Stone works that make worktops, stairs and facings need one saw that cuts a whole marble or granite slab into finished outlines, mitres included, without turning the slab. The product is a five-axis CNC bridge saw with a tilting table. A crane brings each slab upright. The table must take it nearly upright and lay it flat.

The saw stands on a plain concrete floor, without walls or foundations to lean on, and must travel assembled if the works moves. Water and abrasive slurry cover it all day. It runs inside the works' safety fence, beside its own control cabinet. About 25 are built a year.

| Target | Value |
|---|---|
| Largest slab | 3.1 x 1.9 m, 900 kg |
| Cuts | any direction in plan; blade upright to flat |
| Tools | blades 350 to 625 mm, bore 50 mm; bits with G1/2 thread |
| Load at spindle nose | 30 kg blade and guard; 1,200 N feed force |
| Depth of upright cut, largest blade | at least 150 mm |
| Give at the blade's rim under full feed | at most 0.5 mm |
| Power at the spindle | at least 10 kW |
| Travel speed, along and across | at least 25 m/min |
| Table tilt | at least 70 degrees |
| Deck height | at most 750 mm |
| Space in motion, console apart | 6.1 m wide, 4.6 m deep, 4.0 m high |
| Mass without slab | at most 7 t |
| Supply | 400 V three-phase, 20 kW |
| Emergency stop | controlled braking; blade still within 3 s |

---

**What moves, and what stands**

The slab can stand still while the blade crosses it, or ride under a fixed bridge. A riding table for a 1.9 m slab sweeps at least 3.8 m of the 4.6 m depth. It must also tilt, so hinges and lifting gear would ride on slides lying in slurry. I let the table stand and move the bridge, with its rails above the wet zone.

The deck is 3,500 x 2,140 mm. The C axis travels 3,500 mm along the bridge and 2,340 mm across the table, starting 20 mm ahead of the deck, so a cross cut parts the slab at its front edge. The ram moves 600 mm. At its lowest, a 350 mm blade reaches 10 mm below the deck surface.

**A frame that needs no walls**

Runways on masonry would be stiff, but the saw must travel assembled. Base, posts and runways therefore form one frame of S355 tube. Tube is sawn and plate is laser-cut; 25 saws a year justify no castings. The frame below the runways is galvanised in four parts, to suit the zinc bath, and bolted together. The runways are painted and bolted on top.

The moving bridge and head come to about 2.5 t. Parked at the rear, they bring the saw's centre of mass to about 1.9 m behind the front. With posts and feet only at 100 and 1,360 mm it would tip, so a third pair stands at 2,300 mm.

With the head at one end of the bridge, one side carries about 15.3 kN. If all of it sits on the rearmost runway support, 600 mm behind the last post, the 200 x 200 x 6 side beam sees 15.3 kN x 0.6 m / 284,000 mm³ = 32 MPa.

**Laying down 900 kg**

Table and slab ask about 17 kN m at the start of the lift. Two 80 mm cylinders act on a shortest lever of 272 mm. At 120 bar they give 2 x 60.3 kN x 0.272 m x 0.9 = 29.5 kN m. Past about 70 degrees the load tips over its dead point and pulls, so both ports of each cylinder have load-holding valves. Stop tubes on the rods end the tilt at 80 degrees.

At full pressure the cylinders push the base beams apart with 114 kN. Two tubes, each with about 2,630 mm² left at its vent holes, close that path at 22 MPa. Each 40 mm hinge pin takes about 58 kN and bends to about 140 MPa at its grease hole. A usual lift asks 17/29.5 of that; trebled by the hole's notch it is 242 MPa, below the 305 at which normalised C45 yields. The bronze bushes have 0.3 mm of play for distortion in the zinc bath.

The blade must cut slightly into the deck. The boards are plywood on aluminium bearers and can be replaced; their screw heads lie more than 8 mm down.

**A deep bridge between two rails**

The Y rails are 4,900 mm apart. Under the head's 8.4 kN, a 200 x 400 x 6 girder alone would sag about 0.65 mm: F L³/48EI, with I = 148 x 10⁶ mm⁴. I weld it under a folded box with a sloped face, making a section 1,115 mm deep. The girder travels with the bridge; a fixed tie there would bar the head from part of the table. Two boxes with trays for accessories hang from it.

The rails lie on welded pads that are ground afterwards. On each axis one rail guides and the other follows.

**Racks for the long ways, a screw for the short one**

A 32 x 10 screw 3.8 m long whirls near 280 rpm (15.1 x 10⁷ x 27/3,800²), while 25 m/min needs 2,500 rpm. X and Y therefore have racks. A pinion travels 200 mm per turn behind a 10:1 reducer, so 1,500 rpm gives 30 m/min.

One 8.3 N m servo gives 8.3 x 10/0.0318 x 0.92 = 2.4 kN, twice the feed force. X has one. Y has one at each end, because a single drive would skew the bridge. Stopping 2.5 t from 0.5 m/s in 0.15 s needs 8.3 kN; the Y pair peaks at 13 kN.

Z must hold weight. Ram, head and tool weigh about 5.5 kN. A 32 x 10 screw behind a 3:1 reducer gives 8.3 x 3 x 2π/0.010 x 0.85 = 13 kN, and the motor has a brake, since a ball screw runs back.

**Holding the blade still**

With the ram down, the cut lies 1,500 mm below the middle of the Z blocks. Feed gives 1.8 kN m there, or 2.5 kN on each of four size 30 blocks 360 mm apart, plus 0.3 kN of direct load. Weight and twist add less than 3 kN. Such blocks are rated near 38 kN. Stiffness governs, so the Z plate is 45 mm thick. Its share of the give at the rim is estimated at 0.2 mm.

**Swivel and tilt**

The spindle hangs in a fork, with the A reducer in one cheek and a floating bearing in the other. A single arm would leave the whole overhang to the reducer.

The blade runs 300 mm from the C axis, so feed asks 1,200 x 0.3 = 360 N m. A 4.8 N m servo and a 120:1 cycloidal reducer give 4.8 x 120 x 0.8 = 461 N m. A has a solid reducer of the same ratio. With the blade flat, feed across the A axis asks 360 N m. If the whole feed force acted vertically on an upright blade, the tool would add 88 N m, and flanges and spindle about 35 N m. That makes about 485 N m, 24 more than C's motor gives, so A has the 8.3 N m servo of Z, with its brake. It could give 8.3 x 120 x 0.8 = 797 N m; its driver holds it to the reducer's 490 N m, and to 900 N m for short times. It tilts the blade at up to 75 degrees a second.

The spindle is a bought 11 kW saw motor with 72 N m up to 1,450 rpm, where a 625 mm blade runs at 47 m/s. It reaches 6,000 rpm for bits.

**Water, oil and cables**

Three drag chains lead from a connector box on the right side to the ram. From there cables and water hang through the hollow C reducer. The innermost lane of the tightest chain bends at 122 mm, 7.6 times the thickest cable. Bellows cover the rails, and a pump oils blocks, racks and nut. The sheet covers of ram and carriage are stainless; the fork's hood and motor cover are powder-coated steel.

**Building and servicing it**

The frame is bolted up, the runways go on, and the feet are fitted and levelled; then table and bridge follow. Ram and fork are built on the bench. The Z plate goes to the carriage on dowels, the fork is bolted to the C reducer, and then cradle and spindle go in. Chains, cables and covers come last. The spindle comes out by its screws and pull-out dowels. The guard door opens by four knobs for a blade change. For a journey the blade, guard and console lie on the deck, and must be strapped down. The X and Y drives have no brakes, and a lorry that brakes at 0.8 g pushes the bridge with 2,500 x 0.8 x 9.81 = 19.6 kN. So an ear on each saddle is bolted to a pad on its runway by two M12 bolts, which bear 4.9 kN each. Two more hold the Z plate to the front edge of the bridge's floor plate, with 8.4 x 0.8 / 2 = 3.4 kN each. The holes meet with X and Y at zero. Shims fill the 3 mm at the runways, and rings the 10 mm at the floor plate. Bolts, shims, rings and straps are fitted before the saw leaves, and kept for its next move. The bolts must come out before the drives are switched on.

**Check against the brief**

- Slab: size met, on a deck of 3,500 x 2,140 mm. Lifting 900 kg is met by calculation, 29.5 against 17 kN m.
- Cuts: C turns 185 degrees each way and A from 0 to 90. Missed in part: off the table the guard can reach the posts. The controller bars this zone; reach at the corner of the largest slab must be worked out before release, and tested. With the blade flat, the knobs of the guard's door reach 378 - 300 = 78 mm below it, so thinner slabs need packing for a level cut above the deck; the buyer must be asked whether that will do. On the front of the posts the control box would be in the way of tilted cuts at the deck's front right corner, so it hangs on the outer side of the right front post. The guard reaches at most 1,770 + 580 = 2,350 mm from the saw's middle, and the box begins at 2,535 mm. There it crowds the console's arm, which swings level at a height of 1,450 mm about a pin behind the same post. Pointing straight out, the arm's side lies at 350 - 40 = 310 mm from the front, where the box ends, and the box's cable hangs in its way at 370 mm. Before release the box must move 60 mm to the front, and its cable must run on above it and come down at its front end.
- Tools: met, with a 50 mm seat and a G1/2 thread.
- Nose load and feed force: met on X, Y, Z and C, and on A with horizontal feed. Full feed acting vertically asks about 485 N m of A, against the reducer's 490: not shown, as the estimated weights may be out by more than the 5 N m left. They must be added up from the parts before release; above 490, A needs a stronger reducer.
- Depth: met, 197 mm below the fork's cheeks after a 5 mm overcut.
- Give at the rim: open. The 0.2 mm covers the Z plate only; the shares of bridge, blocks, ram, reducers and fork must be calculated before release, and the whole tested.
- Spindle power: met, 11 kW.
- Travel speed: met, 30 m/min.
- Tilt and deck height: met, 80 degrees and 655 mm.
- Space: met, about 5.5 m wide, 4.15 m deep with a tilted guard at the front, and 3.53 m high with the ram up.
- Mass: 5.5 t is the design figure, and adding up the parts gives nearer 5.9 t. Both meet the limit; to be weighed.
- Supply: 400 V met. Spindle and axes add up to 18.5 kW at their shafts, and with the hydraulic pack to 20, before any losses: missed if all run at full load. The controller must limit what runs together; that draw is to be calculated, then measured.
- Stop: to be tested. Braking 0.5 kg m² from 152 rad/s with 72 N m takes about 1.1 s.
- Water and slurry: covered as above, but of the electrical units only the connector box has a protection class in its order text yet; those of spindle, servos and all others must be settled before release.
- Moves: held for the road as above; lifting points for the whole saw aren't in the model yet, and must be added before release.

One more restriction: the table tilts only with the ram up, the bridge at the rear and the blade turned away. The spindle then clears the swinging table by about 170 mm.

design.py (build123d, millimetres) builds the pieces and their assembly, and ends with product, the parts list, where each made piece names the folder of its shop programs. Part 1 of 6:

FILE: design.py
import math
from collections import namedtuple

from build123d import *


UP, DOWN, RIGHT, LEFT, REAR, FRONT = (0, 0, 1), (0, 0, -1), (1, 0, 0), (-1, 0, 0), (0, 1, 0), (0, -1, 0)
SIDES = (1, -1)

CARRIAGE_X, X_STROKE, Y_WORK = 15, 3500, (-540, 1800)  # in Y the C axis begins 20 ahead of the deck
OVERTRAVEL, TRIP = 20, 10  # from the end of a working stroke to the buffer, and from the limit cam's edge to the buffer
X_END = X_STROKE / 2 + OVERTRAVEL
X_RANGE, Y_RANGE = (-X_END - CARRIAGE_X, X_END - CARRIAGE_X), (Y_WORK[0] - OVERTRAVEL, Y_WORK[1] + OVERTRAVEL)
Z_RANGE, C_RANGE, A_RANGE, TILT_RANGE = (-60, 540), (-185, 185), (0, 90), (0, 80)

# ---------------------------------------------------------------- tubes (width, height, wall) and bars (width, height)
BASE_BEAM, BASE_RAIL, SILL, POST, STRUT = (220, 220, 6), (200, 150, 5), (200, 120, 5), (100, 200, 5), (200, 100, 5)
SIDE_BEAM, RUNWAY, GIRDER, HANGING_BOX = (200, 200, 6), (200, 120, 8), (200, 400, 6), (300, 200, 4)
TABLE_ARM, CROSS_TUBE, REST_SOCKET, FORK_BROW, CONSOLE_ARM = (200, 100, 6), (60, 120, 6), (70, 40, 4), (40, 80, 4), (80, 80, 4)
REAR_TIE, LIFT_TUBE, RACK_LEG = (100, 150, 5), (100, 100, 6), (80, 80, 4)
LEDGE_BAR, RAIL_PAD, RACK_PAD, RAM_PAD = (60, 35), (50, 20), (30, 20), (50, 40)
CAP, SKIN, SKIN_BEND = 6, 2, 3  # tube end plates, cover sheet and its inside radius
VENT, SMALL_VENT, DRAIN, VENT_END, VENT_EDGE = 40, 25, 14, 40, 45  # holes in galvanised and in painted tubes, and their distance from end and side
SHOULDER, BLOCK_SEAT, BLOCK_FLOAT = 4, 5, 3  # height of a rail's datum edge, depth of a block's seat, and room beside a block that follows
RELIEF, CLAMP_HOLE = (3, 1), 9  # the groove at the foot of a ground shoulder, and holes that a plate is screwed down by for milling

# ---------------------------------------------------------------- frame
BASE_Z, FRAME_X, POST_Y, POST_TOP = 40, 2420, (100, 1360, 2300), 1635  # the third post carries the parked bridge
FRAME_IN, FRAME_OUT = FRAME_X - SILL[0] / 2, FRAME_X + SILL[0] / 2
BEAM_Y, BEAM_TOP = (110, 1360), BASE_Z + BASE_BEAM[1]
RAIL_TOP = BASE_Z + BASE_RAIL[1]
SILL_TOP = RAIL_TOP + SILL[1]
BASE_END, TIE_Y, TIE_FLANGE, TIE_PAD = 3070, (POST_Y[2], 2970), (180, 150, 12), (180, 120, 20)
TIE_END, TIE_Z = FRAME_IN - TIE_PAD[2] - TIE_FLANGE[2], BASE_Z + REAR_TIE[1] / 2
SPLICE_X, SPLICE, SPLICE_SNIPE, SPLICE_BORE = 2170, 20, 25, 70  # the base is bolted between the side frames
DIAGONAL_Y, DIAGONAL_ANGLE = 205, 55
GUSSET, GUSSET_SPREAD, INNER_GUSSET, OUTER_GUSSET = 10, 80, (140, 520), (165, 385, 845)  # outer: reach, knee, height
FOOT_PLATE, FOOT_THREAD, FOOT_REACH, HINGE_FOOT_Y = 25, 24, 100, -80
BEAM_FOOT_X = 820  # feet behind the rear beam, between cylinder and rest
WAY_ENDS = (-300, 3400)  # side beams and runways
SIDE_BEAM_TOP, RUNWAY_Z = POST_TOP + SIDE_BEAM[1], 1860
RUNWAY_TOP, LUG_Y, LUG_SIZE, BEAM_LUG = RUNWAY_Z + RUNWAY[1], (450, 1300, 2150, 3000), (290, 100), 10
CLADDING, CLADDING_ENDS, CLADDING_MIDDLE, CLADDING_TOP = 1.5, (1100, SPLICE_X), 845, 70
RING_PLATE, RING_X, RING_Z = (160, 120, 15), 2070, 105
RING_BACKING, REAR_RING_Z, CONSOLE_PAD, CONSOLE_PAD_Z, BRACKET_HOLES = (160, 100, 15), 160, (180, 120, 20), 1450, (50, 25)
CONTROL_BOX, CONTROL_BOX_AT, STRAP = (420, 100, 480), (FRAME_OUT + 15, POST_Y[0], 1210), (40, 15)  # outside the post, beyond the blade guard's reach at the end of X
PACK_AT, PACK_BEARER, PACK_HOOD = (0, sum(TIE_Y) / 2, 165), (60, 15), (660, 130, 430)  # hydraulic pack; its hood: length, foot and top
TOOL_RACK, TOOL_RACK_AT, TOOL_SCREEN_TOP, RACK_LEG_SPREAD = (790, 300, 135), (-1350, TIE_Y[1], 625), 1145, 260  # beyond the guard's reach
TOOL_X = [-128 + 72 * k for k in range(7)]

# ---------------------------------------------------------------- table
TABLE_WIDTH, TABLE_ENDS, ARM_X, ARM_FRONT, ARM_Z = 3500, (-80, 2060), 970, -94, 355
TABLE_Y, TABLE_DEPTH = sum(TABLE_ENDS) / 2, TABLE_ENDS[1] - TABLE_ENDS[0]
CROSS_Z, CROSS_SPREAD = ARM_Z + TABLE_ARM[1], (-1040, 0, 1040)
BEARER_Z, BEARER_HEIGHT, BEARER_PITCH, BEARER_CAP = CROSS_Z + CROSS_TUBE[1], 55, 140, 3
BEARER_X = [BEARER_PITCH * (k - 11.5) for k in range(24)]
BEARER_OUTLINE = [(-44, 0), (44, 0), (44, 37), (66, 37), (66, BEARER_HEIGHT), (-66, BEARER_HEIGHT), (-66, 37), (-44, 37)]
BEARER_HALF_VOID = [(41, 4), (41, 40), (63, 40), (63, 50), (36, 50), (36, 43), (24, 43), (24, 50)]  # with a rib for the board screws
BEARER_VOID = BEARER_HALF_VOID + [(-x, z) for x, z in BEARER_HALF_VOID[::-1]]
BOARD_Z, BOARD, BOARD_WIDTH, STRIP_WIDTH, BOARD_X, LIPPING = BEARER_Z + BEARER_HEIGHT, 25, 540, 140, (360, 920, 1480), 10
TABLE_TOP, BOARD_SCREW_Y, BOARD_SCREW_X, BOARD_SINK = BOARD_Z + BOARD, (-880, 880), 30, 12  # screw heads lie below the blade's 5 mm overcut
HINGE_Y, HINGE_Z, HINGE_PIN, HINGE_BUSH, HINGE_WEB, HINGE_GAP, LUG = -130, 260, 40, 50, 45, 56, 20
HINGE_PLAY, HINGE_BUSH_LENGTH, THRUST_WASHER = 0.3, 46, (40.5, 70, 4)  # room for what the zinc bath warps; washers locate the right hinge, the left one floats
HINGE_BACK, HINGE_RIB, LEAF = (200, 15, 280), 12, (180, 300, 25)
SOCKET_X, LIFT_TUBE_Y, REST_BLOCK = 903, 170, (200, 80, 60)
SLAB_REST, TABLE_SWITCH_AT, SWITCH_ARM = (50, 30, TABLE_TOP + 80 - CROSS_Z), (ARM_X, 1485), (40, 110, 10)
RESTS = [(0, LIFT_TUBE_Y - 10), (ARM_X, BEAM_Y[1]), (-ARM_X, BEAM_Y[1])]
CYLINDER_X, CYLINDER_PIN, CYLINDER_EYE, CYLINDER_GAP, CLEVIS, LUG_PLATE = 720, 30, 40, 44, 70, (160, 196, 20)
CYLINDER_FOOT = (BEAM_Y[1] - BASE_BEAM[0] / 2 - LUG_PLATE[2] - CLEVIS, 110)
CYLINDER_HEAD = (LIFT_TUBE_Y + LIFT_TUBE[0] / 2 + CLEVIS, ARM_Z + LIFT_TUBE[1] / 2)
CYLINDER_LENGTH, CYLINDER_STROKE = math.dist(CYLINDER_FOOT, CYLINDER_HEAD), 600
RAISED_HEAD = (Vector(CYLINDER_HEAD) - Vector(HINGE_Y, HINGE_Z)).rotate(Axis.Z, TILT_RANGE[1]) + Vector(HINGE_Y, HINGE_Z)
STOP_TUBE = math.floor(10 * (CYLINDER_LENGTH + CYLINDER_STROKE - (RAISED_HEAD - Vector(CYLINDER_FOOT)).length)) / 10  # on each rod, it ends the tilt

# ---------------------------------------------------------------- what lies on the table
ARM_ELBOW, ARM_LINK, UPPER_ARM, LOWER_ARM, ARM_DROOP, ARM_PLATE = (-378, 370, TABLE_TOP + 40), 190, 1090, 630, 5.5, 10
BRACKET_LEAN, BRACKET = 25, (45, 105, 38)  # from its pin: front, back and top
CONSOLE_AT, GUARD_AT, GUARD, BLADE_AT = (825, 1055, TABLE_TOP), (-55, 960, TABLE_TOP), (720, 110, 385), (0, 1500, TABLE_TOP)
GUARD_BACK, GUARD_DROP, GUARD_POSTS = 5, 30, [(338, 20), (300, 305)]
SPRAY_AT, NOZZLE = (-145, 70), (30, 50, 22, 30)  # 150 from the arbor, inside the rim of a 350 blade; width, height, depth and pipe
SLAB_REST_Y, ARM_SLEEVE = (1880, 1950), 25

# ---------------------------------------------------------------- guides and drives, catalogue sizes
Guide = namedtuple("Guide", "width height pitch screw screw_length sink_d sink block_width block_length block_top hole_spread thread washer")
GUIDE_25 = Guide(23, 22, 60, 6, 25, 11, 9, 48, 84, 40, 35, 8, 3)  # HGR25 with HGH25CA
GUIDE_30 = Guide(28, 26, 80, 8, 30, 14, 12, 60, 97, 45, 40, 10, 1.6)  # HGR30 with HGH30CA
X_RAIL, Y_RAIL, Z_RAIL, X_RACK, Y_RACK = 4140, 3040, 1080, 3750, 2625  # they run on under the buffers' stroke
X_RAIL_PAD, Y_RAIL_PAD, X_RACK_PAD, Y_RACK_PAD = X_RAIL / 3, Y_RAIL / 2, X_RACK / 2, Y_RACK / 3  # laid end to end, in lengths that the long-bed machine takes in one setting
RACK, RACK_HOLE_PITCH, RACK_HOLE_LINE, PINION_TRAVEL = (22, 24), 125, 14, 200  # module 2 helical; mm for a turn of the pinion
PINION_R, PINION_ENDS = PINION_TRAVEL / (2 * math.pi), (20, 79)
MOTOR_FLANGE, MOTOR_SPIGOT, MOTOR_CIRCLE, MOTOR_SHAFT, MOTOR_SHAFT_LENGTH = 130, 110, 145, 22, 58
FEED_SERVO, Z_SERVO, C_SERVO, A_SERVO, PLUG_SPREAD, PLUG_REACH, PLUG_DROP = 155, 190, 140, 190, 18, 64, 18
REDUCER, REDUCER_SPIGOT, REDUCER_CIRCLE, REDUCER_SHAFT, REDUCER_SHAFT_LENGTH = 120, 80, 100, 25, 70
SWITCH_THREAD, GLAND_PITCH, EARTH_LUG = (12, 1), 1.5, 1.5
SUN = (30, 45, 63)  # a reducer's input pinion: diameter, and its ends under the motor's face
DRIVE_PLATE, DRIVE_SPREAD, DRIVE_WINDOW, WASHER = (210, 140, 15), (85, 45), 125, 2
FEED_RATIO, Z_RATIO, HEAD_RATIO, SCREW_LEAD = 10, 3, 120, 10
HOME_CAM, SWITCH_LENGTH, TIE_ROD, SPIGOT_PLAY, LEAD_IN = (80, 25, 25), 90, 12, 0.04, 0.8
BUFFER, BUFFER_STUD, Z_BUFFER, Z_BUFFER_STUD = (70, 70), (12, 35), (30, 25), (8, 20)
OIL_NIPPLE, OIL_DROP, OIL_REACH, OIL_WAY = 8, 7, 25, 9  # a block's nipple, its depth under the seat, and the hole for its line beyond the block's end
OILER, OILER_PITCH, OILER_PORT, RACK_NOZZLE = 25, 16, 6, 39  # distributors: section, pitch and height of the ports; reach of a rack's nozzle
OIL_PUMP_AT, OIL_PUMP_PORTS = (FRAME_OUT, 2800, POST_TOP + SIDE_BEAM[1] / 2), [(35, y, 60) for y in (-30, 0, 30)]

# ---------------------------------------------------------------- bridge
SPAN, BRIDGE_ENDS, DECK_Z, DECK, END_PLATE = 2240, (700, 1300), 2038, 20, 20
BRIDGE_Y, BRIDGE_DEPTH, DECK_TOP = sum(BRIDGE_ENDS) / 2, BRIDGE_ENDS[1] - BRIDGE_ENDS[0], DECK_Z + DECK
FACE_ANGLE, X_RAIL_SPREAD, SHELL, SHELL_BEND, SHELL_TOP, SHELL_BACK, WEB = 70, 435, 8, 20, 2565, 1290, 6
SLOPE = Pos(0, 781, 2112) * Rot(FACE_ANGLE, 0, 0)  # foot of the lower X rail; y runs up the face, z out of it
RIB_X, LEDGE_END, LEDGE_Y = [859 * (k - 2.5) for k in range(6)], 2165, 710
KEEL_Z, KEEL, KEEL_BEND, GIRDER_END, GIRDER_STRIP_X = 1850, 5, 10, 2247, 2183
GIRDER_Y, GIRDER_Z = BRIDGE_ENDS[1] - GIRDER[0] / 2, KEEL_Z - GIRDER[1]
BOX_X, BOX_Z, BOX_FLOOR, TRAY_Z, TRAY, TONGUE, POST_BAR = 2055, 915, 10, 675, (210, 160, 20), (60, 80, 10), 16
FACE_STRIP, X_CAM_AT, X_ROD = (165, 290, 5), (1860, 310), (1000, 2643)
X_BUFFER_AT, SHACKLE, SHACKLE_AT = (1120, 2660), 40, [(760, 2640), (1215, 2640)]
PAD_TOP = RUNWAY_TOP + RAIL_PAD[1]
Y_RAIL_AT, Y_BLOCK_Y, Y_RACK_AT, Y_DRIVE_Y = (2450, 1650), (800, 1240), (2370, 1480), 850
Y_ROD_Z, Y_SWITCH_AT = 2123, (2495, BRIDGE_Y)
Y_BUFFER_Z, Y_STOP_LENGTH, STRIKER, SADDLE_OILER_AT, Y_NOZZLE_Y = 2070, 100, (80, 15, 70), (2465, 1090), 985
SADDLE_BACK_Y, SADDLE_BACK, GLAND_Z = 1282, 10, 2140
SOLE_Z, SOLE, SOLE_FRONT, SADDLE_OUT, SADDLE_PLATE = PAD_TOP + GUIDE_30.block_top, 20, 740, 2560, 25
HOUSING_Z, HOUSING_TOP, HOUSING_POST, SADDLE_SHIELD, BELLOWS_CLIP = 2225, 2700, 20, (90, 10), (8, 14)
TRAVEL_PAD, TRAVEL_Z, TRAVEL_SPREAD, TRAVEL_X = (80, 40, 12), 1945, 22, 270  # for a journey M12 bolts hold the bridge to the runways, and the carriage to the bridge
X_RACK_Y, X_BELLOWS, Y_BELLOWS, PLEATS = 1230, {1: (325, 60), -1: (505, 230)}, (420, 225), 14  # X bellows: length and lean
BELLOWS_FRAME, X_BELLOWS_Z, RUNNER, RUNNER_SLEEVE = 12, (DECK_TOP + 12, 2760), 12, 80
CHAIN, Z_CHAIN, CHAIN_END, CHAIN_WALL, LANE = (156, 70, 12), (88, 76, 10), 60, 6, 18  # drag chains: width, height, side band
CHAIN_Z, Y_CHAIN_X, X_CHAIN_Y, Y_CHAIN_R, X_CHAIN_R, Z_CHAIN_R = 2245, 2660, 1390, 200, 175, 140  # every cable bends at 7.5 diameters or more
Y_CHAIN_STATIONS, X_CHAIN_STATIONS, Z_CHAIN_STATIONS = (1960, 1280, 900), (100, 80, -905), (2830, 2615, 2970)  # fixed end, moving end, bend
TROUGH, Y_TROUGH_ENDS, Y_BRACKET_Y, X_BRACKET_X = (180, 50, 3), (560, 2520), (650, 1475, 2300), (-2000, -1000, 0, 1000, 2000)
# The lanes (across, up) of the cables that rise through the carriage's shelf, and their diameters
BUNDLE = {(-1, -1): 9, (0, -1): 12, (1, -1): 9, (-1, 0): 9, (0, 0): 16, (1, 0): 12, (2, 0): 12, (3, 0): 9, (-1, 1): 4, (0, 1): 16, (1, 1): 12, (2, 1): 9, (3, 1): 6, (-0.5, -0.5): 6, (-0.5, 0.5): 6, (0.5, -0.5): 6}

# ---------------------------------------------------------------- carriage and ram; x counts from the middle of the carriage
CARRIAGE_HALF, CARRIAGE_SIDE, CARRIAGE_PLATE, X_BLOCK_X, CARRIAGE_Z, CARRIAGE_HORN = 290, 15, 20, 200, 2065, 2890
SHELF_Z, SHELF_ENDS, CARRIAGE_ROOF = SHELL_TOP + RACK_PAD[1] + GUIDE_30.block_top, (1040, 1480), (1090, 2985)
Z_PLATE_Y, Z_PLATE, Z_PLATE_ENDS, Z_RAIL_X, Z_RAIL_Z, Z_BLOCK_Z = 650, 40, (1920, 2390), 130, 1910, (1970, 2330)
Z_PLATE_BACK, Z_PLATE_FACE, Z_PLATE_HALF = Z_PLATE_Y + Z_PLATE, Z_PLATE_Y - BLOCK_SEAT, 238
CARRIAGE_OILER_S, X_NOZZLE_X, LOWER_OIL_WAY_Z, NUT_OIL_Z = 230, 130, 2200, 7
RAM_Y, RAM_FOOT, RAM_PLATE, RAM_TOP = 440, 1295, 25, 2500
RAM, RAM_BEND, RAM_SPINE, RAM_WINDOW = (350, 250, 6), 8, 8, (125, 1345, 1620)  # the window: half width, foot and top
RAM_BACK, Z_RAIL_Y = RAM_Y + RAM[1] / 2, Z_PLATE_Y - GUIDE_30.block_top
THRUST_SEAT, THRUST_BORE, FOOT_SEAT, FOOT_BORE, NUT_SEAT = 52, 44, 47, 40, 50
SCREW_Y, SCREW_FOOT, NUT_Z, NUT_BRACKET, Z_DRIVE_Z, BEARING_SINK = 605, 1690, 2320, (110, 80, 50), 2650, 4
Z_SWITCH_AT, Z_CAM, Z_STOP_X, EYE_BOLTS = (-80, 2230), (80, 25, 45), -215, [(130, 500), (-130, 500)]
Z_CHAIN_X, EAR, EAR_LEG = 207, 10, (125, 168)  # the Z chain stands behind the ram's cap
Z_BELLOWS_HALF, Z_BELLOWS_FRAME, Z_BELLOWS_LIP = 185, 4, (2, 20)
HOUSING_BOSS, SLEEVE_BORE, SLEEVE_GRIP = (68, 33), 60, 11  # the boss: diameter and height
SHELF_WAY, CABLE_GRIP = (135, 250, X_CHAIN_Y - 40, X_CHAIN_Y + 68), (20, 16, 38)  # the grip: its legs' width and height, and its top
WIDE_COVER, NARROW_COVER, COVER_BACK, CAP_BACK = (270, 160, 250), (285, 150, 240), 640, 690  # front, half of the flat, half width
COVER_Z, CAP_Z, COVER_TOP, CAP_SKIRT, FORMER, FORMER_BACK = (1290, 1677, 1927, 2795), 2781, 2985, (400, 2490), 12, 400
FORMER_Z, NARROW_FORMER_Z, COVER_SCREW_X, FAN_Z, FAN = (1640, 1715, 1921), 1965, 52, 2884, 150
ROOF_POSTS, COLLAR, COLLAR_SCREW_ANGLE = [(150, 350), (-150, 350), (130, 660), (-130, 660)], (324, 4, 40), 17
EAR_Y = CAP_BACK - SKIN + EAR
Z_CHAIN_Y = (EAR_Y + Z_CHAIN[1] / 2 + 2 * Z_CHAIN_R, EAR_Y + Z_CHAIN[1] / 2)  # its fixed and its moving run
BOARD_AT, PCB, PCB_HOLES, PCB_SPACER = (-190, 1160), (110, 80, 1.6), (50, 35), 10  # distribution board
PCB_PLUGS = {"supply": (32, 22), "ram": (32, -22), "X switch": (-32, -22), "Z switch": (-32, 22)}

# ---------------------------------------------------------------- head; its origin is where C and A cross
A_Z, FORK_TOP, FORK_PLATE, FORK_HALF, FORK_DEPTH = 880, 340, 25, 275, 175
CHEEK_IN, CHEEK_R, CHEEK_BAND, CHEEK_OUTER, FORK_UNDER = 175, 105, 5, 12, FORK_TOP - FORK_PLATE
HOOD_TOP, HOOD_SKIRT, HOOD_NOTCH, ARCH = 367, 273, (182, 307), [(175, 45), (45, 170)]
C_SPIGOT, C_PILOT, C_BORE, C_OFFSET, C_FLANGE_TOP, C_MOTOR_Z = 200, 100, 70, -100, RAM_FOOT - A_Z - FORK_TOP, 165
A_SPIGOT, A_FACE_X, A_MOTOR_Z, HUB, TRUNNION, TRUNNION_BEARING, TRUNNION_SEAL = 130, 170, 95, 110, 50, (50, 80, 16), (62, 80, 7)
SPINDLE, SPINDLE_ENDS, CRADLE, CRADLE_PILOT = (200, 190), (-235, 225), (320, 140, 25), 40
FLANGE, FLANGE_Y, FLANGE_THICK, ARBOR, ARBOR_THREAD, ARBOR_END = 210, -300, 25, 50, 48, -350  # seat for blades with a 50 mm bore
ARBOR_KEY = (14, ARBOR / 2 + 3.8)  # way for a 14 x 9 key: width, and reach from the axis
SPINDLE_NOSE, ARBOR_FLATS = 20, (55, 16)  # flats for a 55 spanner behind the inner flange, and their width
MOTOR_COVER, MOTOR_COVER_POSTS = (465, 112, -90, 270), [(75, 85), (-70, 240)]
LASER_AT, LASER_NUT = (-256, -135), (16, 24, 8)  # the guard fills the blade's plane, so the line is locked parallel to it, and the controller allows for the offset
COVER_NOTCH, WATER_COCK_AT = (410, 105, 155, 15), (55, -200, 125)  # the notch: its end, foot, top and corner

CARRIAGE, HEAD = Pos(CARRIAGE_X, 0, 0), Pos(CARRIAGE_X, RAM_Y, A_Z)
HANG, STAND = (Align.CENTER, Align.CENTER, Align.MAX), (Align.CENTER, Align.CENTER, Align.MIN)
PITCH = {3: 0.5, 5: 0.8, 6: 1, 8: 1.25, 10: 1.5, 12: 1.75, 16: 2, 20: 2.5, 24: 3}
CLEARANCE = {3: 3.4, 5: 5.5, 6: 6.6, 8: 9, 10: 11, 12: 13.5, 16: 17.5}


# ================================================================ sketches and features
def level(z=0):
    """Sketch in x and y; it extrudes upward."""
    return Plane.XY.offset(z)


def side(x=0):
    """Sketch in y and z; it extrudes to the right."""
    return Plane.YZ.offset(x)


def front(y=0):
    """Sketch in x and z; it extrudes to the front."""
    return Plane.XZ.offset(-y)


def outline(plane, corners):
    """A polygon; a third number rounds that corner."""
    with BuildSketch(plane) as sketch:
        Polygon(*[c[:2] for c in corners], align=None)
        for u, v, radius in (c for c in corners if len(c) == 3):
            fillet(sketch.vertices().sort_by_distance((u, v, 0))[0], radius)
    return sketch.sketch


def oblong(plane, u0, u1, v0, v1, radius=0):
    return outline(plane, [(u, v, radius) if radius else (u, v) for u, v in ((u0, v0), (u1, v0), (u1, v1), (u0, v1))])


def discs(plane, d, centres=((0, 0),)):
    with BuildSketch(plane) as sketch:
        with Locations(*centres):
            Circle(d / 2)
    return sketch.sketch


def hollow(plane, tube, centre=(0, 0)):
    """The section of a cold-formed tube."""
    width, height, wall = tube
    with BuildSketch(plane) as sketch:
        with Locations(centre):
            RectangleRounded(width, height, 2 * wall)
            RectangleRounded(width - 2 * wall, height - 2 * wall, wall, mode=Mode.SUBTRACT)
    return sketch.sketch


def inset(corners, by):
    """An open line of corners, moved to its left."""
    points = [Vector(*c) for c in corners]
    lefts = [Vector(0, 0, 1).cross((b - a).normalized()) for a, b in zip(points, points[1:])]
    moved = [p + (m + n) * (by / (1 + m.dot(n))) for p, m, n in zip(points, lefts[:1] + lefts, lefts + lefts[-1:])]
    return [(p.X, p.Y) for p in moved]


def folded(plane, corners, thickness=SKIN, radius=SKIN_BEND):
    """The section of a folded sheet; its outside runs through the corners, turning left."""
    inner = inset(corners, thickness)
    outside = [corners[0], *[(*c, radius + thickness) for c in corners[1:-1]], corners[-1]]
    inside = [inner[0], *[(*c, radius) for c in inner[1:-1]], inner[-1]]
    return outline(plane, outside + inside[::-1])


def steps(*rows):
    """The half section of a stepped shaft on Z, from rows of (diameter, from, to)."""
    corners = [c for d, z0, z1 in rows for c in ((d / 2, z0), (d / 2, z1))]
    return outline(Plane.XZ, [(0, rows[0][1]), *corners, (0, rows[-1][2])])


def circle_of(d, count, first=0):
    return [(d / 2 * math.cos(a), d / 2 * math.sin(a)) for a in (math.radians(first + 360 * k / count) for k in range(count))]


def row_of(length, pitch):
    count = math.ceil(length / pitch)
    return [pitch * (k - (count - 1) / 2) for k in range(count)]


def four(u, v):
    return [(u, v), (-u, v), (-u, -v), (u, -v)]


def aimed(point, way):
    """A place at the point whose -z runs along the way."""
    return Plane(Vector(point), z_dir=-Vector(way)).location


def outward(hand):
    """Leaves a piece as drawn on the right, and turns it round on the left."""
    return Rot(0, 0, 0 if hand > 0 else 180)


def endways(hand):
    """Stands a flat cap on the right or left end of a tube."""
    return Rot(0, 0, 90 * hand) * Rot(90, 0, 0)


def where(place, *point):
    return (place * Pos(*point)).position


def holes(points, way, d, depth, start=0):
    with Locations(*[aimed(Vector(p) + Vector(way) * start, way) for p in points]):
        Cylinder(d / 2, depth, align=HANG, mode=Mode.SUBTRACT)


def seat(point, way, d, depth):
    """A bored seat with a lead-in chamfer."""
    with BuildPart(mode=Mode.PRIVATE) as bore:
        revolve(outline(Plane.XZ, [(0, 0), (d / 2 + LEAD_IN, 0), (d / 2, -LEAD_IN), (d / 2, -depth), (0, -depth)]), Axis.Z)
    with Locations(aimed(point, way)):
        add(bore.part, mode=Mode.SUBTRACT)


def blind_hole(points, way, d, depth, start, drill, run_on):
    """Tapped or reamed to its depth, with the drill's run-on and point."""
    core = drill / 2
    with BuildPart(mode=Mode.PRIVATE) as hole:
        revolve(outline(Plane.XZ, [(0, 0), (d / 2, 0), (d / 2, -depth), (core, -depth), (core, -run_on), (0, -run_on - core * 0.6)]), Axis.Z)
    with Locations(*[aimed(Vector(p) + Vector(way) * start, way) for p in points]):
        add(hole.part, mode=Mode.SUBTRACT)


def blind_thread(points, way, d, depth, start=0, run_on=None):
    blind_hole(points, way, d, depth, start, d - PITCH[d], run_on or depth + 3 * PITCH[d])


class Fixing(namedtuple("Fixing", "standard d length way grip points")):
    """A pattern of like screws: where their heads bear, the way they point, and the thickness that they clamp."""

    @property
    def places(self):
        return [aimed(p, self.way) for p in self.points]

    @property
    def thread_depth(self):
        return self.length - self.grip + 2 * PITCH[self.d]

    def at(self, *places):
        """The same pattern on each of some like-turned places."""
        way = where(places[0], *self.way) - places[0].position
        return self._replace(way=tuple(way), points=[tuple(where(place, *p)) for place in places for p in self.points])

    def mirrored(self):
        return self._replace(way=(-self.way[0], *self.way[1:]), points=[(-x, y, z) for x, y, z in self.points])

    def both_sides(self):
        return self.places + self.mirrored().places

    def threads(self, depth=None):
        """Its tapped holes, as a bought unit lists them."""
        along = lambda p, s: tuple(Vector(p) + Vector(self.way) * s)
        return [{"male": False, "d": self.d, "pitch": PITCH[self.d], "from": along(p, self.grip), "to": along(p, self.grip + (depth or self.thread_depth))} for p in self.points]


def clearance(*fixings):
    for f in fixings:
        holes(f.points, f.way, CLEARANCE[f.d], f.grip)


def tapped(fixing, depth=None):
    """Tapped through a wall of that depth, or as deep as the screw needs in a bought unit."""
    holes(fixing.points, fixing.way, fixing.d, depth or fixing.thread_depth, fixing.grip)


def tapped_blind(*fixings):
    for f in fixings:
        blind_thread(f.points, f.way, f.d, f.thread_depth, f.grip)


def reamed(dowels, thickness=None):
    """Through the piece that the dowels' outer ends lie in."""
    holes(dowels.points, dowels.way, dowels.d, thickness or dowels.grip, dowels.grip - (thickness or dowels.grip))


def reamed_blind(*patterns):
    for f in patterns:
        depth = f.length - f.grip + 1
        blind_hole(f.points, f.way, f.d, depth, f.grip, f.d - 0.2, depth + 0.5)


def oil_way(guide):
    """From the middle of a block to the hole that its oil line rises through."""
    return guide.block_length / 2 + OIL_REACH


def on_slope(s, n):
    """y and z of a point s up the bridge's face and n out from the foot of the X rails."""
    return tuple(where(SLOPE, 0, s, n))[1:]


def slope_at(z, n):
    return on_slope((z - on_slope(0, n)[1]) / math.sin(math.radians(FACE_ANGLE)), n)


def cover_line(cover, back):
    y, flat, half = cover
    return [(-half, back), (-half, y + half - flat), (-flat, y), (flat, y), (half, y + half - flat), (half, back)]


def inside_cover(cover, back):
    line = inset(cover_line(cover, back), SKIN)
    return [line[0], *[(*c, 2 * SKIN_BEND) for c in line[1:-1]], line[-1]]


# ================================================================ places of guides and drives
Y_RAILS = [Pos(s * Y_RAIL_AT[0], Y_RAIL_AT[1], PAD_TOP) * Rot(0, 0, 90) for s in SIDES]
Y_BLOCKS = [Pos(s * Y_RAIL_AT[0], y, PAD_TOP) * Rot(0, 0, 90 * k) for s in SIDES for y, k in zip(Y_BLOCK_Y, SIDES)]  # the nipples of each pair face each other
Y_RACKS = [Pos(s * Y_RACK_AT[0], Y_RACK_AT[1], PAD_TOP) * Rot(0, 0, -90 * s) for s in SIDES]
X_RAILS = [SLOPE * Pos(0, s, 0) for s in (0, X_RAIL_SPREAD)]
X_BLOCKS = [Pos(k * X_BLOCK_X, s, 0) * outward(-k) for s in (0, X_RAIL_SPREAD) for k in SIDES]  # on the slope
X_RACK_PLACE = Pos(0, X_RACK_Y, SHELL_TOP + RACK_PAD[1])
UPRIGHT = Plane((0, Z_RAIL_Y, 0), x_dir=UP, z_dir=REAR).location
Z_RAILS = [Pos(s * Z_RAIL_X, 0, Z_RAIL_Z) * UPRIGHT for s in SIDES]
Z_BLOCKS = [Pos(s * Z_RAIL_X, 0, z) * UPRIGHT * outward(k) for s in SIDES for z, k in zip(Z_BLOCK_Z, SIDES)]
Z_OIL_WAYS = [LOWER_OIL_WAY_Z - Z_BLOCK_Z[0], oil_way(GUIDE_30)] * 2
Y_DRIVES = [Pos(s * (Y_RACK_AT[0] - PINION_R), Y_DRIVE_Y, SOLE_Z + SOLE + DRIVE_PLATE[2]) * Rot(0, 0, 90) for s in SIDES]
X_DRIVE, Z_DRIVE = Pos(0, X_RACK_Y - PINION_R, SHELF_Z + CARRIAGE_PLATE + DRIVE_PLATE[2]), Pos(0, SCREW_Y, Z_DRIVE_Z)
FEED_DRIVES = [*Y_DRIVES, CARRIAGE * X_DRIVE]
DRIVES = [*FEED_DRIVES, CARRIAGE * Z_DRIVE]
C_DRIVE = HEAD * Pos(0, 0, FORK_TOP)
A_AXIS = Plane((A_FACE_X, 0, 0), x_dir=REAR, z_dir=RIGHT).location
A_DRIVE, NOSE = HEAD * A_AXIS, Rot(90, 0, 0)  # NOSE: z runs out along the spindle
MOTORS = [*[at * Pos(0, 0, REDUCER) * Rot(0, 0, turn) for at, turn in zip(DRIVES, (-90, -90, 0, 180))], C_DRIVE * Pos(C_OFFSET, 0, C_MOTOR_Z), A_DRIVE * Pos(0, 0, A_MOTOR_Z)]
CYLINDERS = [Plane((s * CYLINDER_X, *CYLINDER_FOOT), x_dir=RIGHT, z_dir=Vector(0, *CYLINDER_HEAD) - Vector(0, *CYLINDER_FOOT)).location for s in SIDES]
HINGE_PINS = [aimed((s * ARM_X + HINGE_GAP / 2 + LUG, HINGE_Y, HINGE_Z), LEFT) for s in SIDES]
CYLINDER_PINS = [aimed((s * CYLINDER_X + CYLINDER_GAP / 2 + LUG, *eye), LEFT) for eye in (CYLINDER_FOOT, CYLINDER_HEAD) for s in SIDES]
FOOT_PLATES = [*[Pos(s * FRAME_OUT, y, BASE_Z) * outward(s) for s in SIDES for y in POST_Y], *[Pos(s * BEAM_FOOT_X, BEAM_Y[1] + BASE_BEAM[0] / 2, BASE_Z) * Rot(0, 0, 90) for s in SIDES]]
FEET = [*[at * Pos(FOOT_REACH, 0, -BASE_Z) for at in FOOT_PLATES], *[Pos(s * ARM_X, HINGE_FOOT_Y, 0) for s in SIDES]]
SPLICES = [Pos(s * SPLICE_X, y, BASE_Z + BASE_BEAM[1] / 2) * outward(s) for s in SIDES for y in BEAM_Y]
TIES = [Pos(0, y, BASE_Z) * outward(way) for y, way in zip(TIE_Y, SIDES)]
TIE_ENDS = [Pos(s * TIE_END, y, TIE_Z) * outward(s) for s in SIDES for y in TIE_Y]
BOARDS = [Pos(s * x, TABLE_Y, BOARD_Z) for s in SIDES for x in BOARD_X]
HOUSINGS = [Pos(0, BRIDGE_Y, 0) * Rot(0, 0, turn) for turn in (0, 180)]
Y_STOPS = [(SOLE_FRONT - STRIKER[1] + Y_RANGE[0] - BUFFER[1], 1), (BRIDGE_ENDS[1] + STRIKER[1] + Y_RANGE[1] + BUFFER[1], -1)]
Y_CAM_Y = [Y_SWITCH_AT[1] + end - s * (HOME_CAM[0] / 2 - TRIP) for end, s in zip(Y_RANGE, SIDES)]
X_SWITCH_X = X_CAM_AT[0] - HOME_CAM[0] / 2 + TRIP - X_END
X_CAM_X = (X_CAM_AT[0], 2 * X_SWITCH_X - X_CAM_AT[0])
X_STOP_X = X_END + CARRIAGE_HALF + BUFFER[1]
SADDLE_OILERS = [Pos(s * SADDLE_OILER_AT[0], SADDLE_OILER_AT[1], SOLE_Z + SOLE) * Rot(0, 0, 90) for s in SIDES]
CARRIAGE_OILER = Pos(0, CARRIAGE_OILER_S, GUIDE_25.block_top + CARRIAGE_PLATE)  # on the slope
SADDLE_PORTS, CARRIAGE_PORTS = 4, 11  # the inlet, and an outlet for each block, rack and nut
Y_NOZZLES, X_NOZZLE = [Pos(s * Y_RACK_AT[0], Y_NOZZLE_Y, SOLE_Z + SOLE) for s in SIDES], Pos(X_NOZZLE_X, X_RACK_Y, SHELF_Z + CARRIAGE_PLATE)
UPPER_ARM_PLACE = Pos(*ARM_ELBOW) * Pos(0, 0, ARM_LINK) * Rot(0, -ARM_DROOP, 0)
BRACKET_PLACE = Pos(where(UPPER_ARM_PLACE, -UPPER_ARM, 0, 0)) * Rot(0, BRACKET_LEAN, 0)
BRACKET_FOOT = (TABLE_TOP - BRACKET_PLACE.position.Z - BRACKET[0] * math.sin(math.radians(BRACKET_LEAN))) / math.cos(math.radians(BRACKET_LEAN))
# Each chain lies with its fixed end on y = 0; its runs go along +x to the bend, and the moving run lies at +y.
Y_CHAIN = Plane((Y_CHAIN_X, Y_CHAIN_STATIONS[0], CHAIN_Z - 2 * Y_CHAIN_R), x_dir=FRONT, z_dir=LEFT).location
X_CHAIN = Plane((X_CHAIN_STATIONS[0], X_CHAIN_Y, CHAIN_Z), x_dir=LEFT, z_dir=REAR).location
Z_CHAIN_PLACE = Plane((Z_CHAIN_X, Z_CHAIN_Y[0], Z_CHAIN_STATIONS[0]), x_dir=UP, z_dir=RIGHT).location
Y_TROUGH_Z, X_TROUGH_Z = CHAIN_Z - 2 * Y_CHAIN_R - CHAIN[1] / 2, CHAIN_Z - CHAIN[1] / 2
BOARD_PLACE = Pos(*BOARD_AT, SHELF_Z + CARRIAGE_PLATE + PCB_SPACER) * Rot(0, 0, 90)
Z_BUFFERS = [((Z_STOP_X, Z_PLATE_Y + 18, Z_PLATE_ENDS[0] - Z_RANGE[1] - Z_BUFFER[1]), DOWN), ((55, Z_PLATE_Y + 15, RAM_TOP - RAM_PLATE), UP)]
Z_BELLOWS_ENDS = [Pos(0, 0, RAM_FOOT + RAM_PLATE), Pos(0, 0, Z_PLATE_ENDS[0]) * Rot(0, 180, 0)]
LEFT_CHEEK = HEAD * Rot(0, 0, 180)
TRUNNION_AXIS, SCREW_AXIS, NUT_PLACE = LEFT_CHEEK * A_AXIS, CARRIAGE * Pos(0, SCREW_Y, 0), CARRIAGE * Pos(0, SCREW_Y, NUT_Z)
LUGS = [Pos(s * FRAME_X, y, SIDE_BEAM_TOP) for s in SIDES for y in LUG_Y]
RUNWAY_ENDS = [Pos(s * FRAME_X, y, RUNWAY_Z) * outward(way) for y, way in zip(WAY_ENDS, SIDES) for s in SIDES]
RACK_LEG_TOPS = [Pos(*TOOL_RACK_AT) * Pos(s * RACK_LEG_SPREAD, 0, 0) for s in SIDES]
BEARERS, TRAYS = [Pos(x, TABLE_Y, BEARER_Z) for x in BEARER_X], [Pos(s * BOX_X, GIRDER_Y, TRAY_Z) for s in SIDES]
ARM_PINS = [Pos(*ARM_ELBOW), Pos(UPPER_ARM_PLACE.position), Pos(BRACKET_PLACE.position)]
CONNECTOR_AT, WATER_VALVE_AT = (Y_CHAIN_X, 2350, Y_TROUGH_Z), (Y_CHAIN_X, 2130, Y_TROUGH_Z - TROUGH[2])
MOTOR_GLAND_X, SMALL_GLAND_X = [Y_RACK_AT[0] - PINION_R + s * PLUG_SPREAD for s in SIDES], (Y_SWITCH_AT[0], SADDLE_OILER_AT[0])
GUARD_PLACE, TABLE_SWITCH_Z = Pos(*GUARD_AT), BEAM_TOP + REST_BLOCK[2] - 10
CONTROL_BOX_PLACE = Pos(*CONTROL_BOX_AT) * Rot(0, 0, 90)  # it faces outward
NOZZLES = [Pos(SPRAY_AT[0], -s * (GUARD[1] / 2 + sheet), SPRAY_AT[1]) * outward(s) for s, sheet in zip(SIDES, (GUARD_BACK, SKIN))]  # on the guard's side, and on its door
COLLAR_TURNS = [Rot(0, 0, s * COLLAR_SCREW_ANGLE) for s in SIDES]
RUNNER_X = {hand: SPAN - length - lean for hand, (length, lean) in X_BELLOWS.items()}  # the face that the carriage meets


def along_chain(stations, k):
    """From a chain's fixed end toward its bend."""
    return (stations[k] - stations[0]) * math.copysign(1, stations[2] - stations[0])


def chain_ends(place, radius, stations, inside=False):
    """The fixed and the moving end bracket; each is screwed on by its -y wall."""
    return place, place * Pos(along_chain(stations, 1), 2 * radius, 0) * Rot(0 if inside else 180, 0, 0)


Y_CHAIN_ENDS, X_CHAIN_ENDS = chain_ends(Y_CHAIN, Y_CHAIN_R, Y_CHAIN_STATIONS, inside=True), chain_ends(X_CHAIN, X_CHAIN_R, X_CHAIN_STATIONS)
Z_CHAIN_ENDS = chain_ends(Z_CHAIN_PLACE, Z_CHAIN_R, Z_CHAIN_STATIONS)

# ================================================================ screwed joints
# Socket cap screws are of class 12.9, the others of 8.8 or A2. All that move with an axis go in with medium-strength threadlocker.
CAP_SCREW, BUTTON, HEX_BOLT, PAN, DOWEL = "ISO4762", "ISO7380", "ISO4017", "ISO7045", "ISO2338"


def rail_screws(guide, length):
    grip = guide.height - guide.sink
    return Fixing(CAP_SCREW, guide.screw, guide.screw_length, DOWN, grip, [(x, 0, grip) for x in row_of(length, guide.pitch)])


def block_screws(guide, plate):
    """Their washers keep them off the floor of the block's threads."""
    grip = plate + guide.washer
    return Fixing(CAP_SCREW, guide.screw, plate + 10, DOWN, grip, [(x, y, guide.block_top + grip) for x, y in four(guide.hole_spread / 2, guide.hole_spread / 2)])


def rack_screws(length):
    return Fixing(CAP_SCREW, 6, 30, DOWN, 17, [(x, RACK_HOLE_LINE, 17) for x in row_of(length, RACK_HOLE_PITCH)])


def chain_screws(chain, length=0, grip=0):
    return Fixing(CAP_SCREW, 5, length, REAR, grip, [(CHAIN_END / 2, -chain[1] / 2 - grip, s * chain[0] / 4) for s in SIDES])


def cover_screws(cover, *heights):
    return Fixing(BUTTON, 6, 12, REAR, SKIN, [(s * COVER_SCREW_X, cover[0], z) for z in heights for s in SIDES])


def flank_screws(cover, z, *ys):
    return Fixing(BUTTON, 6, 12, LEFT, SKIN, [(cover[2], y, z) for y in ys])


def pin_screw(length):
    return Fixing(HEX_BOLT, 12, 25, UP, 6, [(0, 0, -length - 6)])


def board_screws(*xs):
    return Fixing(BUTTON, 6, 25, DOWN, BOARD - BOARD_SINK, [(x, y, BOARD - BOARD_SINK) for x in xs for y in BOARD_SCREW_Y])


def oiler_screws(ports):
    return Fixing(CAP_SCREW, 5, 35, DOWN, OILER, [(s * (ports + 1) * OILER_PITCH / 2, 0, OILER) for s in SIDES])


def spray_screws(sheet):
    return Fixing(BUTTON, 5, 10, FRONT, sheet, [(0, sheet, s * 16) for s in SIDES])


def dowels(way, grip, *points):
    """Where their outer ends lie"""
    return Fixing(DOWEL, 8, 40, way, grip, list(points))


def earth_screw(point, way):
    """A link's own earth stud, on a face that is kept free of paint"""
    return Fixing(CAP_SCREW, 6, 10, way, EARTH_LUG, [tuple(Vector(point) - Vector(way) * EARTH_LUG)])


X_RAIL_SCREWS, Y_RAIL_SCREWS, Z_RAIL_SCREWS = rail_screws(GUIDE_25, X_RAIL), rail_screws(GUIDE_30, Y_RAIL), rail_screws(GUIDE_30, Z_RAIL)
X_BLOCK_SCREWS, Y_BLOCK_SCREWS, Z_BLOCK_SCREWS = block_screws(GUIDE_25, CARRIAGE_PLATE), block_screws(GUIDE_30, SOLE), block_screws(GUIDE_30, Z_PLATE)
X_RACK_SCREWS, Y_RACK_SCREWS = rack_screws(X_RACK), rack_screws(Y_RACK)
MOTOR_SCREWS = Fixing(CAP_SCREW, 8, 25, DOWN, 12, [(x, y, 12) for x, y in circle_of(MOTOR_CIRCLE, 4, 45)])
REDUCER_SCREWS = Fixing(CAP_SCREW, 10, 30, UP, DRIVE_PLATE[2], [(x, y, -DRIVE_PLATE[2]) for x, y in circle_of(REDUCER_CIRCLE, 4, 45)])
DRIVE_SCREWS = Fixing(CAP_SCREW, 10, 35, DOWN, DRIVE_PLATE[2] + WASHER, [(x, y, WASHER) for x, y in four(*DRIVE_SPREAD)])
PINION_SCREW = Fixing(CAP_SCREW, 10, 25, UP, PINION_ENDS[1] - REDUCER_SHAFT_LENGTH, [(0, 0, -PINION_ENDS[1])])
RUNWAY_WASHER = 2.5
RUNWAY_BOLTS = Fixing(HEX_BOLT, 12, 25, UP, BEAM_LUG + RUNWAY_WASHER, [(s * 122, 0, -RUNWAY_WASHER) for s in SIDES])
SPLICE_SCREWS = Fixing(CAP_SCREW, 16, 40, LEFT, SPLICE, [(SPLICE, s * 40, z) for s in SIDES for z in (-60, 75)])
TIE_BOLTS = Fixing(HEX_BOLT, 12, 30, RIGHT, TIE_FLANGE[2], [(0, y, z) for y, z in four(72, 40)])
PACK_HOOD_SCREWS = Fixing(BUTTON, 6, 10, REAR, SKIN, [(s * 280, -REAR_TIE[0] / 2 - SKIN, 110) for s in SIDES])  # on each tie
OIL_PUMP_SCREWS = Fixing(CAP_SCREW, 8, 16, LEFT, 6, [(6, s * 75, 0) for s in SIDES])
SADDLE_OILER_SCREWS, CARRIAGE_OILER_SCREWS = oiler_screws(SADDLE_PORTS), oiler_screws(CARRIAGE_PORTS)
CLADDING_SCREWS = Fixing(BUTTON, 6, 10, DOWN, CLADDING, [(x, 45, BEAM_TOP + CLADDING) for x in (1160, 2110)])
MIDDLE_CLADDING_SCREWS = Fixing(BUTTON, 6, 10, DOWN, CLADDING, [(x, 45, BEAM_TOP + CLADDING) for x in (-780, 0, 780)])
RING_SCREWS = Fixing(BUTTON, 8, 35, REAR, RING_PLATE[2] + CLADDING + BASE_BEAM[2], [(RING_X + x, -RING_PLATE[2] - CLADDING, RING_Z + z) for x, z in four(66, 35)])
CONTROL_BOX_SCREWS = Fixing(CAP_SCREW, 8, 16, REAR, 4, [(x, -4, z) for x, z in four(170, CONTROL_BOX[2] / 2 + STRAP[0] / 2)])
PACK_SCREWS = Fixing(HEX_BOLT, 10, 20, DOWN, 6, [(x, y, 6) for x, y in four(200, 240)])
TOOL_RACK_SCREWS = Fixing(BUTTON, 8, 12, DOWN, SKIN, [(0, s * 75, SKIN) for s in SIDES])
CONNECTOR_SCREWS = Fixing(CAP_SCREW, 6, 12, UP, TROUGH[2], [(x, y, -TROUGH[2]) for x, y in four(45, 110)])
WATER_VALVE_SCREWS = Fixing(BUTTON, 5, 10, DOWN, TROUGH[2], [(s * 25, 0, TROUGH[2]) for s in SIDES])
BEARER_SCREWS = Fixing(CAP_SCREW, 6, 10, DOWN, 4, [(0, y, 4) for y in CROSS_SPREAD])
BOARD_SCREWS, STRIP_SCREWS = board_screws(-180, 160), board_screws(-40, 40)
HINGE_PIN_LENGTH, CYLINDER_PIN_LENGTH = (gap + 2 * LUG + 0.5 for gap in (HINGE_GAP, CYLINDER_GAP))  # with end play in the welded forks
TRAY_SCREWS = Fixing(CAP_SCREW, 8, 35, UP, TRAY[2], [(x, y, 0) for x, y in four(50, 55)])
PANEL_SCREWS = Fixing(BUTTON, 5, 10, REAR, SKIN, [(x, -BRIDGE_DEPTH / 2 - SKIN, z) for x in (SPAN + END_PLATE / 2, SADDLE_OUT - SKIN - HOUSING_POST / 2) for z in (2250, 2440, 2640)])
REAR_PANEL_SCREWS = PANEL_SCREWS._replace(way=FRONT, points=[(x, -y, z) for x, y, z in PANEL_SCREWS.points])
LID_SCREWS = Fixing(BUTTON, 5, 10, DOWN, SKIN, [(x, s * (BRIDGE_DEPTH - HOUSING_POST) / 2, HOUSING_TOP) for x in (SPAN + END_PLATE / 2, SADDLE_OUT - SKIN - HOUSING_POST / 2) for s in SIDES])
X_BELLOWS_SCREWS = Fixing(CAP_SCREW, 6, 30, LEFT, END_PLATE, [(SPAN + END_PLATE, *c) for c in (slope_at(2300, 50), slope_at(2600, 50), (1281, 2668))])
Y_BELLOWS_SCREWS = Fixing(BUTTON, 6, 20, REAR, 10, [(s * 119, -10, z) for s in SIDES for z in (40, 240)])
Y_CHAIN_SCREWS = chain_screws(CHAIN, 8, TROUGH[2]).at(Y_CHAIN_ENDS[0]), chain_screws(CHAIN, 16, 10).at(Y_CHAIN_ENDS[1])
X_CHAIN_SCREWS = chain_screws(CHAIN, 8, TROUGH[2]).at(X_CHAIN_ENDS[0]), chain_screws(CHAIN, 25, CARRIAGE_PLATE).at(X_CHAIN_ENDS[1])
Z_CHAIN_SCREWS = [chain_screws(Z_CHAIN, 16, EAR).at(end) for end in Z_CHAIN_ENDS]
Z_BELLOWS_SCREWS = Fixing(BUTTON, 6, 12, FRONT, Z_BELLOWS_LIP[0], [(s * 60, Z_PLATE_BACK + Z_BELLOWS_LIP[0], -RAM_PLATE / 2) for s in SIDES])
Z_PLATE_SCREWS = Fixing(CAP_SCREW, 8, 65, REAR, Z_PLATE + BLOCK_SEAT, [(CARRIAGE_HALF - CARRIAGE_SIDE / 2, Z_PLATE_FACE, 2125 + 80 * k) for k in range(4)])
Z_PLATE_DOWELS = dowels(REAR, 20, (CARRIAGE_HALF - CARRIAGE_SIDE / 2, Z_PLATE_BACK - 20, 2245))

CARRIAGE_HOOD_SCREWS = Fixing(BUTTON, 5, 10, DOWN, SKIN, [(CARRIAGE_HALF - CARRIAGE_SIDE / 2, y, CARRIAGE_ROOF[1] + SKIN) for y in (1130, 1280, 1430)])
PCB_SCREWS = Fixing(PAN, 3, 6, DOWN, PCB[2], [(x, y, PCB[2]) for x, y in four(*PCB_HOLES)])
GRIP_SCREWS = Fixing(CAP_SCREW, 5, 45, DOWN, CABLE_GRIP[2], [(x, X_CHAIN_Y + LANE, SHELF_Z + CARRIAGE_PLATE + CABLE_GRIP[2]) for x in (SHELF_WAY[0] - CABLE_GRIP[0] / 2, SHELF_WAY[1] + CABLE_GRIP[0] / 2)])
NUT_SCREWS = Fixing(CAP_SCREW, 8, 25, DOWN, 14, [(x, y, 14) for x, y in circle_of(65, 8) if abs(y) < 30])  # DIN 69051, hole pattern 1
NUT_BRACKET_SCREWS = Fixing(CAP_SCREW, 10, 55, FRONT, Z_PLATE, [(x, Z_PLATE_BACK - SCREW_Y, z - NUT_BRACKET[2] / 2) for x, z in four(44, 13)])
HOUSING_SCREWS = Fixing(CAP_SCREW, 8, 30, DOWN, 12, [(x, y, 12) for x, y in circle_of(84, 4, 45)])
SUPPORT_SCREWS = Fixing(CAP_SCREW, 8, 25, FRONT, 15, [(s * 47, RAM_BACK + 15 - SCREW_Y, -RAM_PLATE / 2) for s in SIDES])
FOOT_Z, TOP_Z, ROOF_Z = RAM_FOOT + RAM_PLATE / 2, RAM_TOP - RAM_PLATE / 2, COVER_TOP - FORMER / 2
COVER_SCREWS = [cover_screws(WIDE_COVER, FOOT_Z, FORMER_Z[0]), cover_screws(WIDE_COVER, *FORMER_Z[1:]), cover_screws(NARROW_COVER, NARROW_FORMER_Z, TOP_Z), cover_screws(WIDE_COVER, ROOF_Z)]
FLANK_SCREWS = [flank_screws(WIDE_COVER, FOOT_Z, 420, 600), flank_screws(NARROW_COVER, TOP_Z, 540, 610), flank_screws(WIDE_COVER, ROOF_Z, 420, 640)]
BACK_SCREWS = Fixing(BUTTON, 6, 12, FRONT, SKIN, [(s * 100, CAP_BACK, z) for z in (TOP_Z, ROOF_Z) for s in SIDES])
ROOF_SCREWS = Fixing(BUTTON, 8, 25, DOWN, FORMER, [(x, y, COVER_TOP) for x, y in ROOF_POSTS])
FAN_SCREWS = Fixing(BUTTON, 5, 10, REAR, SKIN, [(s * 88, WIDE_COVER[0], FAN_Z) for s in SIDES])
C_CASE_SCREWS = Fixing(CAP_SCREW, 12, 45, UP, 25, [(x, y, C_FLANGE_TOP - 25) for x, y in circle_of(226, 8, 22.5) if x > -100])
C_OUTPUT_SCREWS = Fixing(CAP_SCREW, 12, 45, UP, FORK_PLATE, [(x, y, -FORK_PLATE) for x, y in circle_of(140, 6, 30)])
C_OUTPUT_DOWELS = dowels(UP, FORK_PLATE, (-70, 0, -FORK_PLATE))
COLLAR_SCREW = Fixing(BUTTON, 6, 10, REAR, 0, [(0, -COLLAR[0] / 2, COLLAR[2] / 2)])
A_CASE_SCREWS = Fixing(CAP_SCREW, 8, 40, UP, FORK_PLATE, [(x, y, CHEEK_IN - A_FACE_X) for x, y in circle_of(152, 8)])
CRADLE_X, CRADLE_SINK = SPINDLE[0] / 2 + CRADLE[2], 11
HUB_LENGTH = A_FACE_X - CRADLE_X
HUB_SCREWS = Fixing(CAP_SCREW, 10, 75, UP, CRADLE[2] - CRADLE_SINK + HUB_LENGTH, [(x, y, CRADLE_SINK - CRADLE[2] - HUB_LENGTH) for x, y in circle_of(80, 6)])
TRUNNION_SCREWS = HUB_SCREWS._replace(length=30, grip=CRADLE[2] - CRADLE_SINK)
TRUNNION_END = CHEEK_IN + FORK_PLATE - A_FACE_X
TRUNNION_END_SCREW = Fixing(HEX_BOLT, 12, 25, DOWN, 6.5, [(0, 0, TRUNNION_END + 6)])
SPINDLE_SCREWS = Fixing(CAP_SCREW, 12, 45, LEFT, CRADLE[2], [(CRADLE_X, y, z) for y, z in four(135, 54)])
SPINDLE_DOWELS = dowels(LEFT, CRADLE[2], *[(CRADLE_X, s * 135, 0) for s in SIDES])._replace(standard="ISO 8735")
DOWEL_OVERSIZE, PULLING_THREAD, DOWEL_SLOT = 0.015, (5, 8), 9  # m6 at its top; thread and depth to ISO 8735; length of the spindle's rear dowel seats
CHEEK_COVER_SCREWS = Fixing(BUTTON, 5, 10, LEFT, SKIN, [(FORK_HALF + SKIN, s * y, z) for s in SIDES for y, z in ((68, -68), (90, 210))])
HOOD_SCREWS = Fixing(BUTTON, 6, 12, REAR, SKIN, [(s * 215, -FORK_DEPTH - SKIN, FORK_TOP - FORK_PLATE / 2) for s in SIDES])
MOTOR_COVER_SCREWS = Fixing(BUTTON, 6, 12, LEFT, SKIN, [(MOTOR_COVER[0], y, z) for y, z in MOTOR_COVER_POSTS])
JUNCTION_SCREWS = Fixing(CAP_SCREW, 5, 20, LEFT, 8, [(FORK_HALF + 8, y, FORK_TOP - FORK_PLATE / 2) for y in (-105, -35)])
FRAME_EARTH, BRIDGE_EARTH = earth_screw((FRAME_OUT, 2560, 1700), LEFT), earth_screw((2380, SADDLE_BACK_Y, 2095), FRONT)
CARRIAGE_EARTH, RAM_EARTH = earth_screw((80, 1460, SHELF_Z + CARRIAGE_PLATE), DOWN), earth_screw((110, 380, RAM_TOP), DOWN)
FORK_EARTH, CRADLE_EARTH = earth_screw((FORK_HALF, -65, 175), LEFT), earth_screw((40, CRADLE[1] / 2, -HUB_LENGTH - CRADLE[2] / 2), FRONT)
SPINDLE_EARTH = earth_screw((-73, 20, SPINDLE[1] / 2), DOWN)
EARTH_PLACES = [*FRAME_EARTH.places, *BRIDGE_EARTH.places, CARRIAGE * CARRIAGE_EARTH.places[0], CARRIAGE * RAM_EARTH.places[0], HEAD * FORK_EARTH.places[0],
                *[at * CRADLE_EARTH.places[0] for at in (A_DRIVE, TRUNNION_AXIS)], HEAD * SPINDLE_EARTH.places[0]]
GUARD_SCREWS = Fixing(CAP_SCREW, 8, 16, REAR, GUARD_BACK, [(s * 70, SPINDLE_ENDS[0] - GUARD_BACK, z) for s in SIDES for z in (20, 60)])  # left in the spindle while the guard is off
GUARD_KNOBS = Fixing("star knob", 8, 14, FRONT, SKIN, [(s * x, GUARD[1] / 2 + SKIN, z) for s in SIDES for x, z in GUARD_POSTS])
SPRAY_SCREWS = [spray_screws(sheet).at(at) for sheet, at in zip((GUARD_BACK, SKIN), NOZZLES)]
ARM_BOLTS = Fixing(HEX_BOLT, 16, 120, REAR, CONSOLE_ARM[0] + 2 * ARM_PLATE, [(0, -CONSOLE_ARM[0] / 2 - ARM_PLATE, 0)])


# ================================================================ frame
def tube_cap(width, height):
    with BuildPart() as cap:
        extrude(oblong(level(), -width / 2, width / 2, -height / 2, height / 2, 10), CAP)
        holes([(0, 25 - height / 2, 0)], UP, 11, CAP)  # drain
    return cap.part


def vents(tube, ends, across, way, zinc=True):
    """Holes at a tube's ends. Zinc and air pass by one, or two in a wide face, as in ISO 14713-2; a painted tube has a drain."""
    width, _, wall = tube
    spread = [s * (width / 2 - VENT_EDGE) for s in SIDES] if zinc and width >= 200 else [0]
    d = DRAIN if not zinc else VENT if width >= 100 else SMALL_VENT
    holes([Vector(end) + Vector(across) * u for end in ends for u in spread], way, d, wall)


def lengthwise_tube(tube, y0, y1, zinc=True):
    """A tube along Y that stands on z = 0, vented at both ends."""
    with BuildPart() as beam:
        extrude(hollow(front(y1), tube, (0, tube[1] / 2)), y1 - y0)
        vents(tube, [(0, y, 0) for y in (y0 + VENT_END, y1 - VENT_END)], RIGHT, UP, zinc)
    return beam.part


def crosswise_tube(tube, half, zinc=True):
    """A tube along X that stands on z = 0, vented at both ends."""
    with BuildPart() as beam:
        extrude(hollow(side(), tube, (0, tube[1] / 2)), half, both=True)
        vents(tube, [(s * (half - VENT_END), 0, 0) for s in SIDES], REAR, UP, zinc)
    return beam.part


def upright_tube(tube, height, zinc=True):
    """A tube that stands on z = 0, vented at both ends on its rear face."""
    with BuildPart() as post:
        extrude(hollow(level(), tube), height)
        vents(tube, [(0, tube[1] / 2, z) for z in (VENT_END, height - VENT_END)], RIGHT, FRONT, zinc)
    return post.part


def flat_bar(length, width, height):
    with BuildPart() as bar:
        Box(length, width, height, align=STAND)
    return bar.part
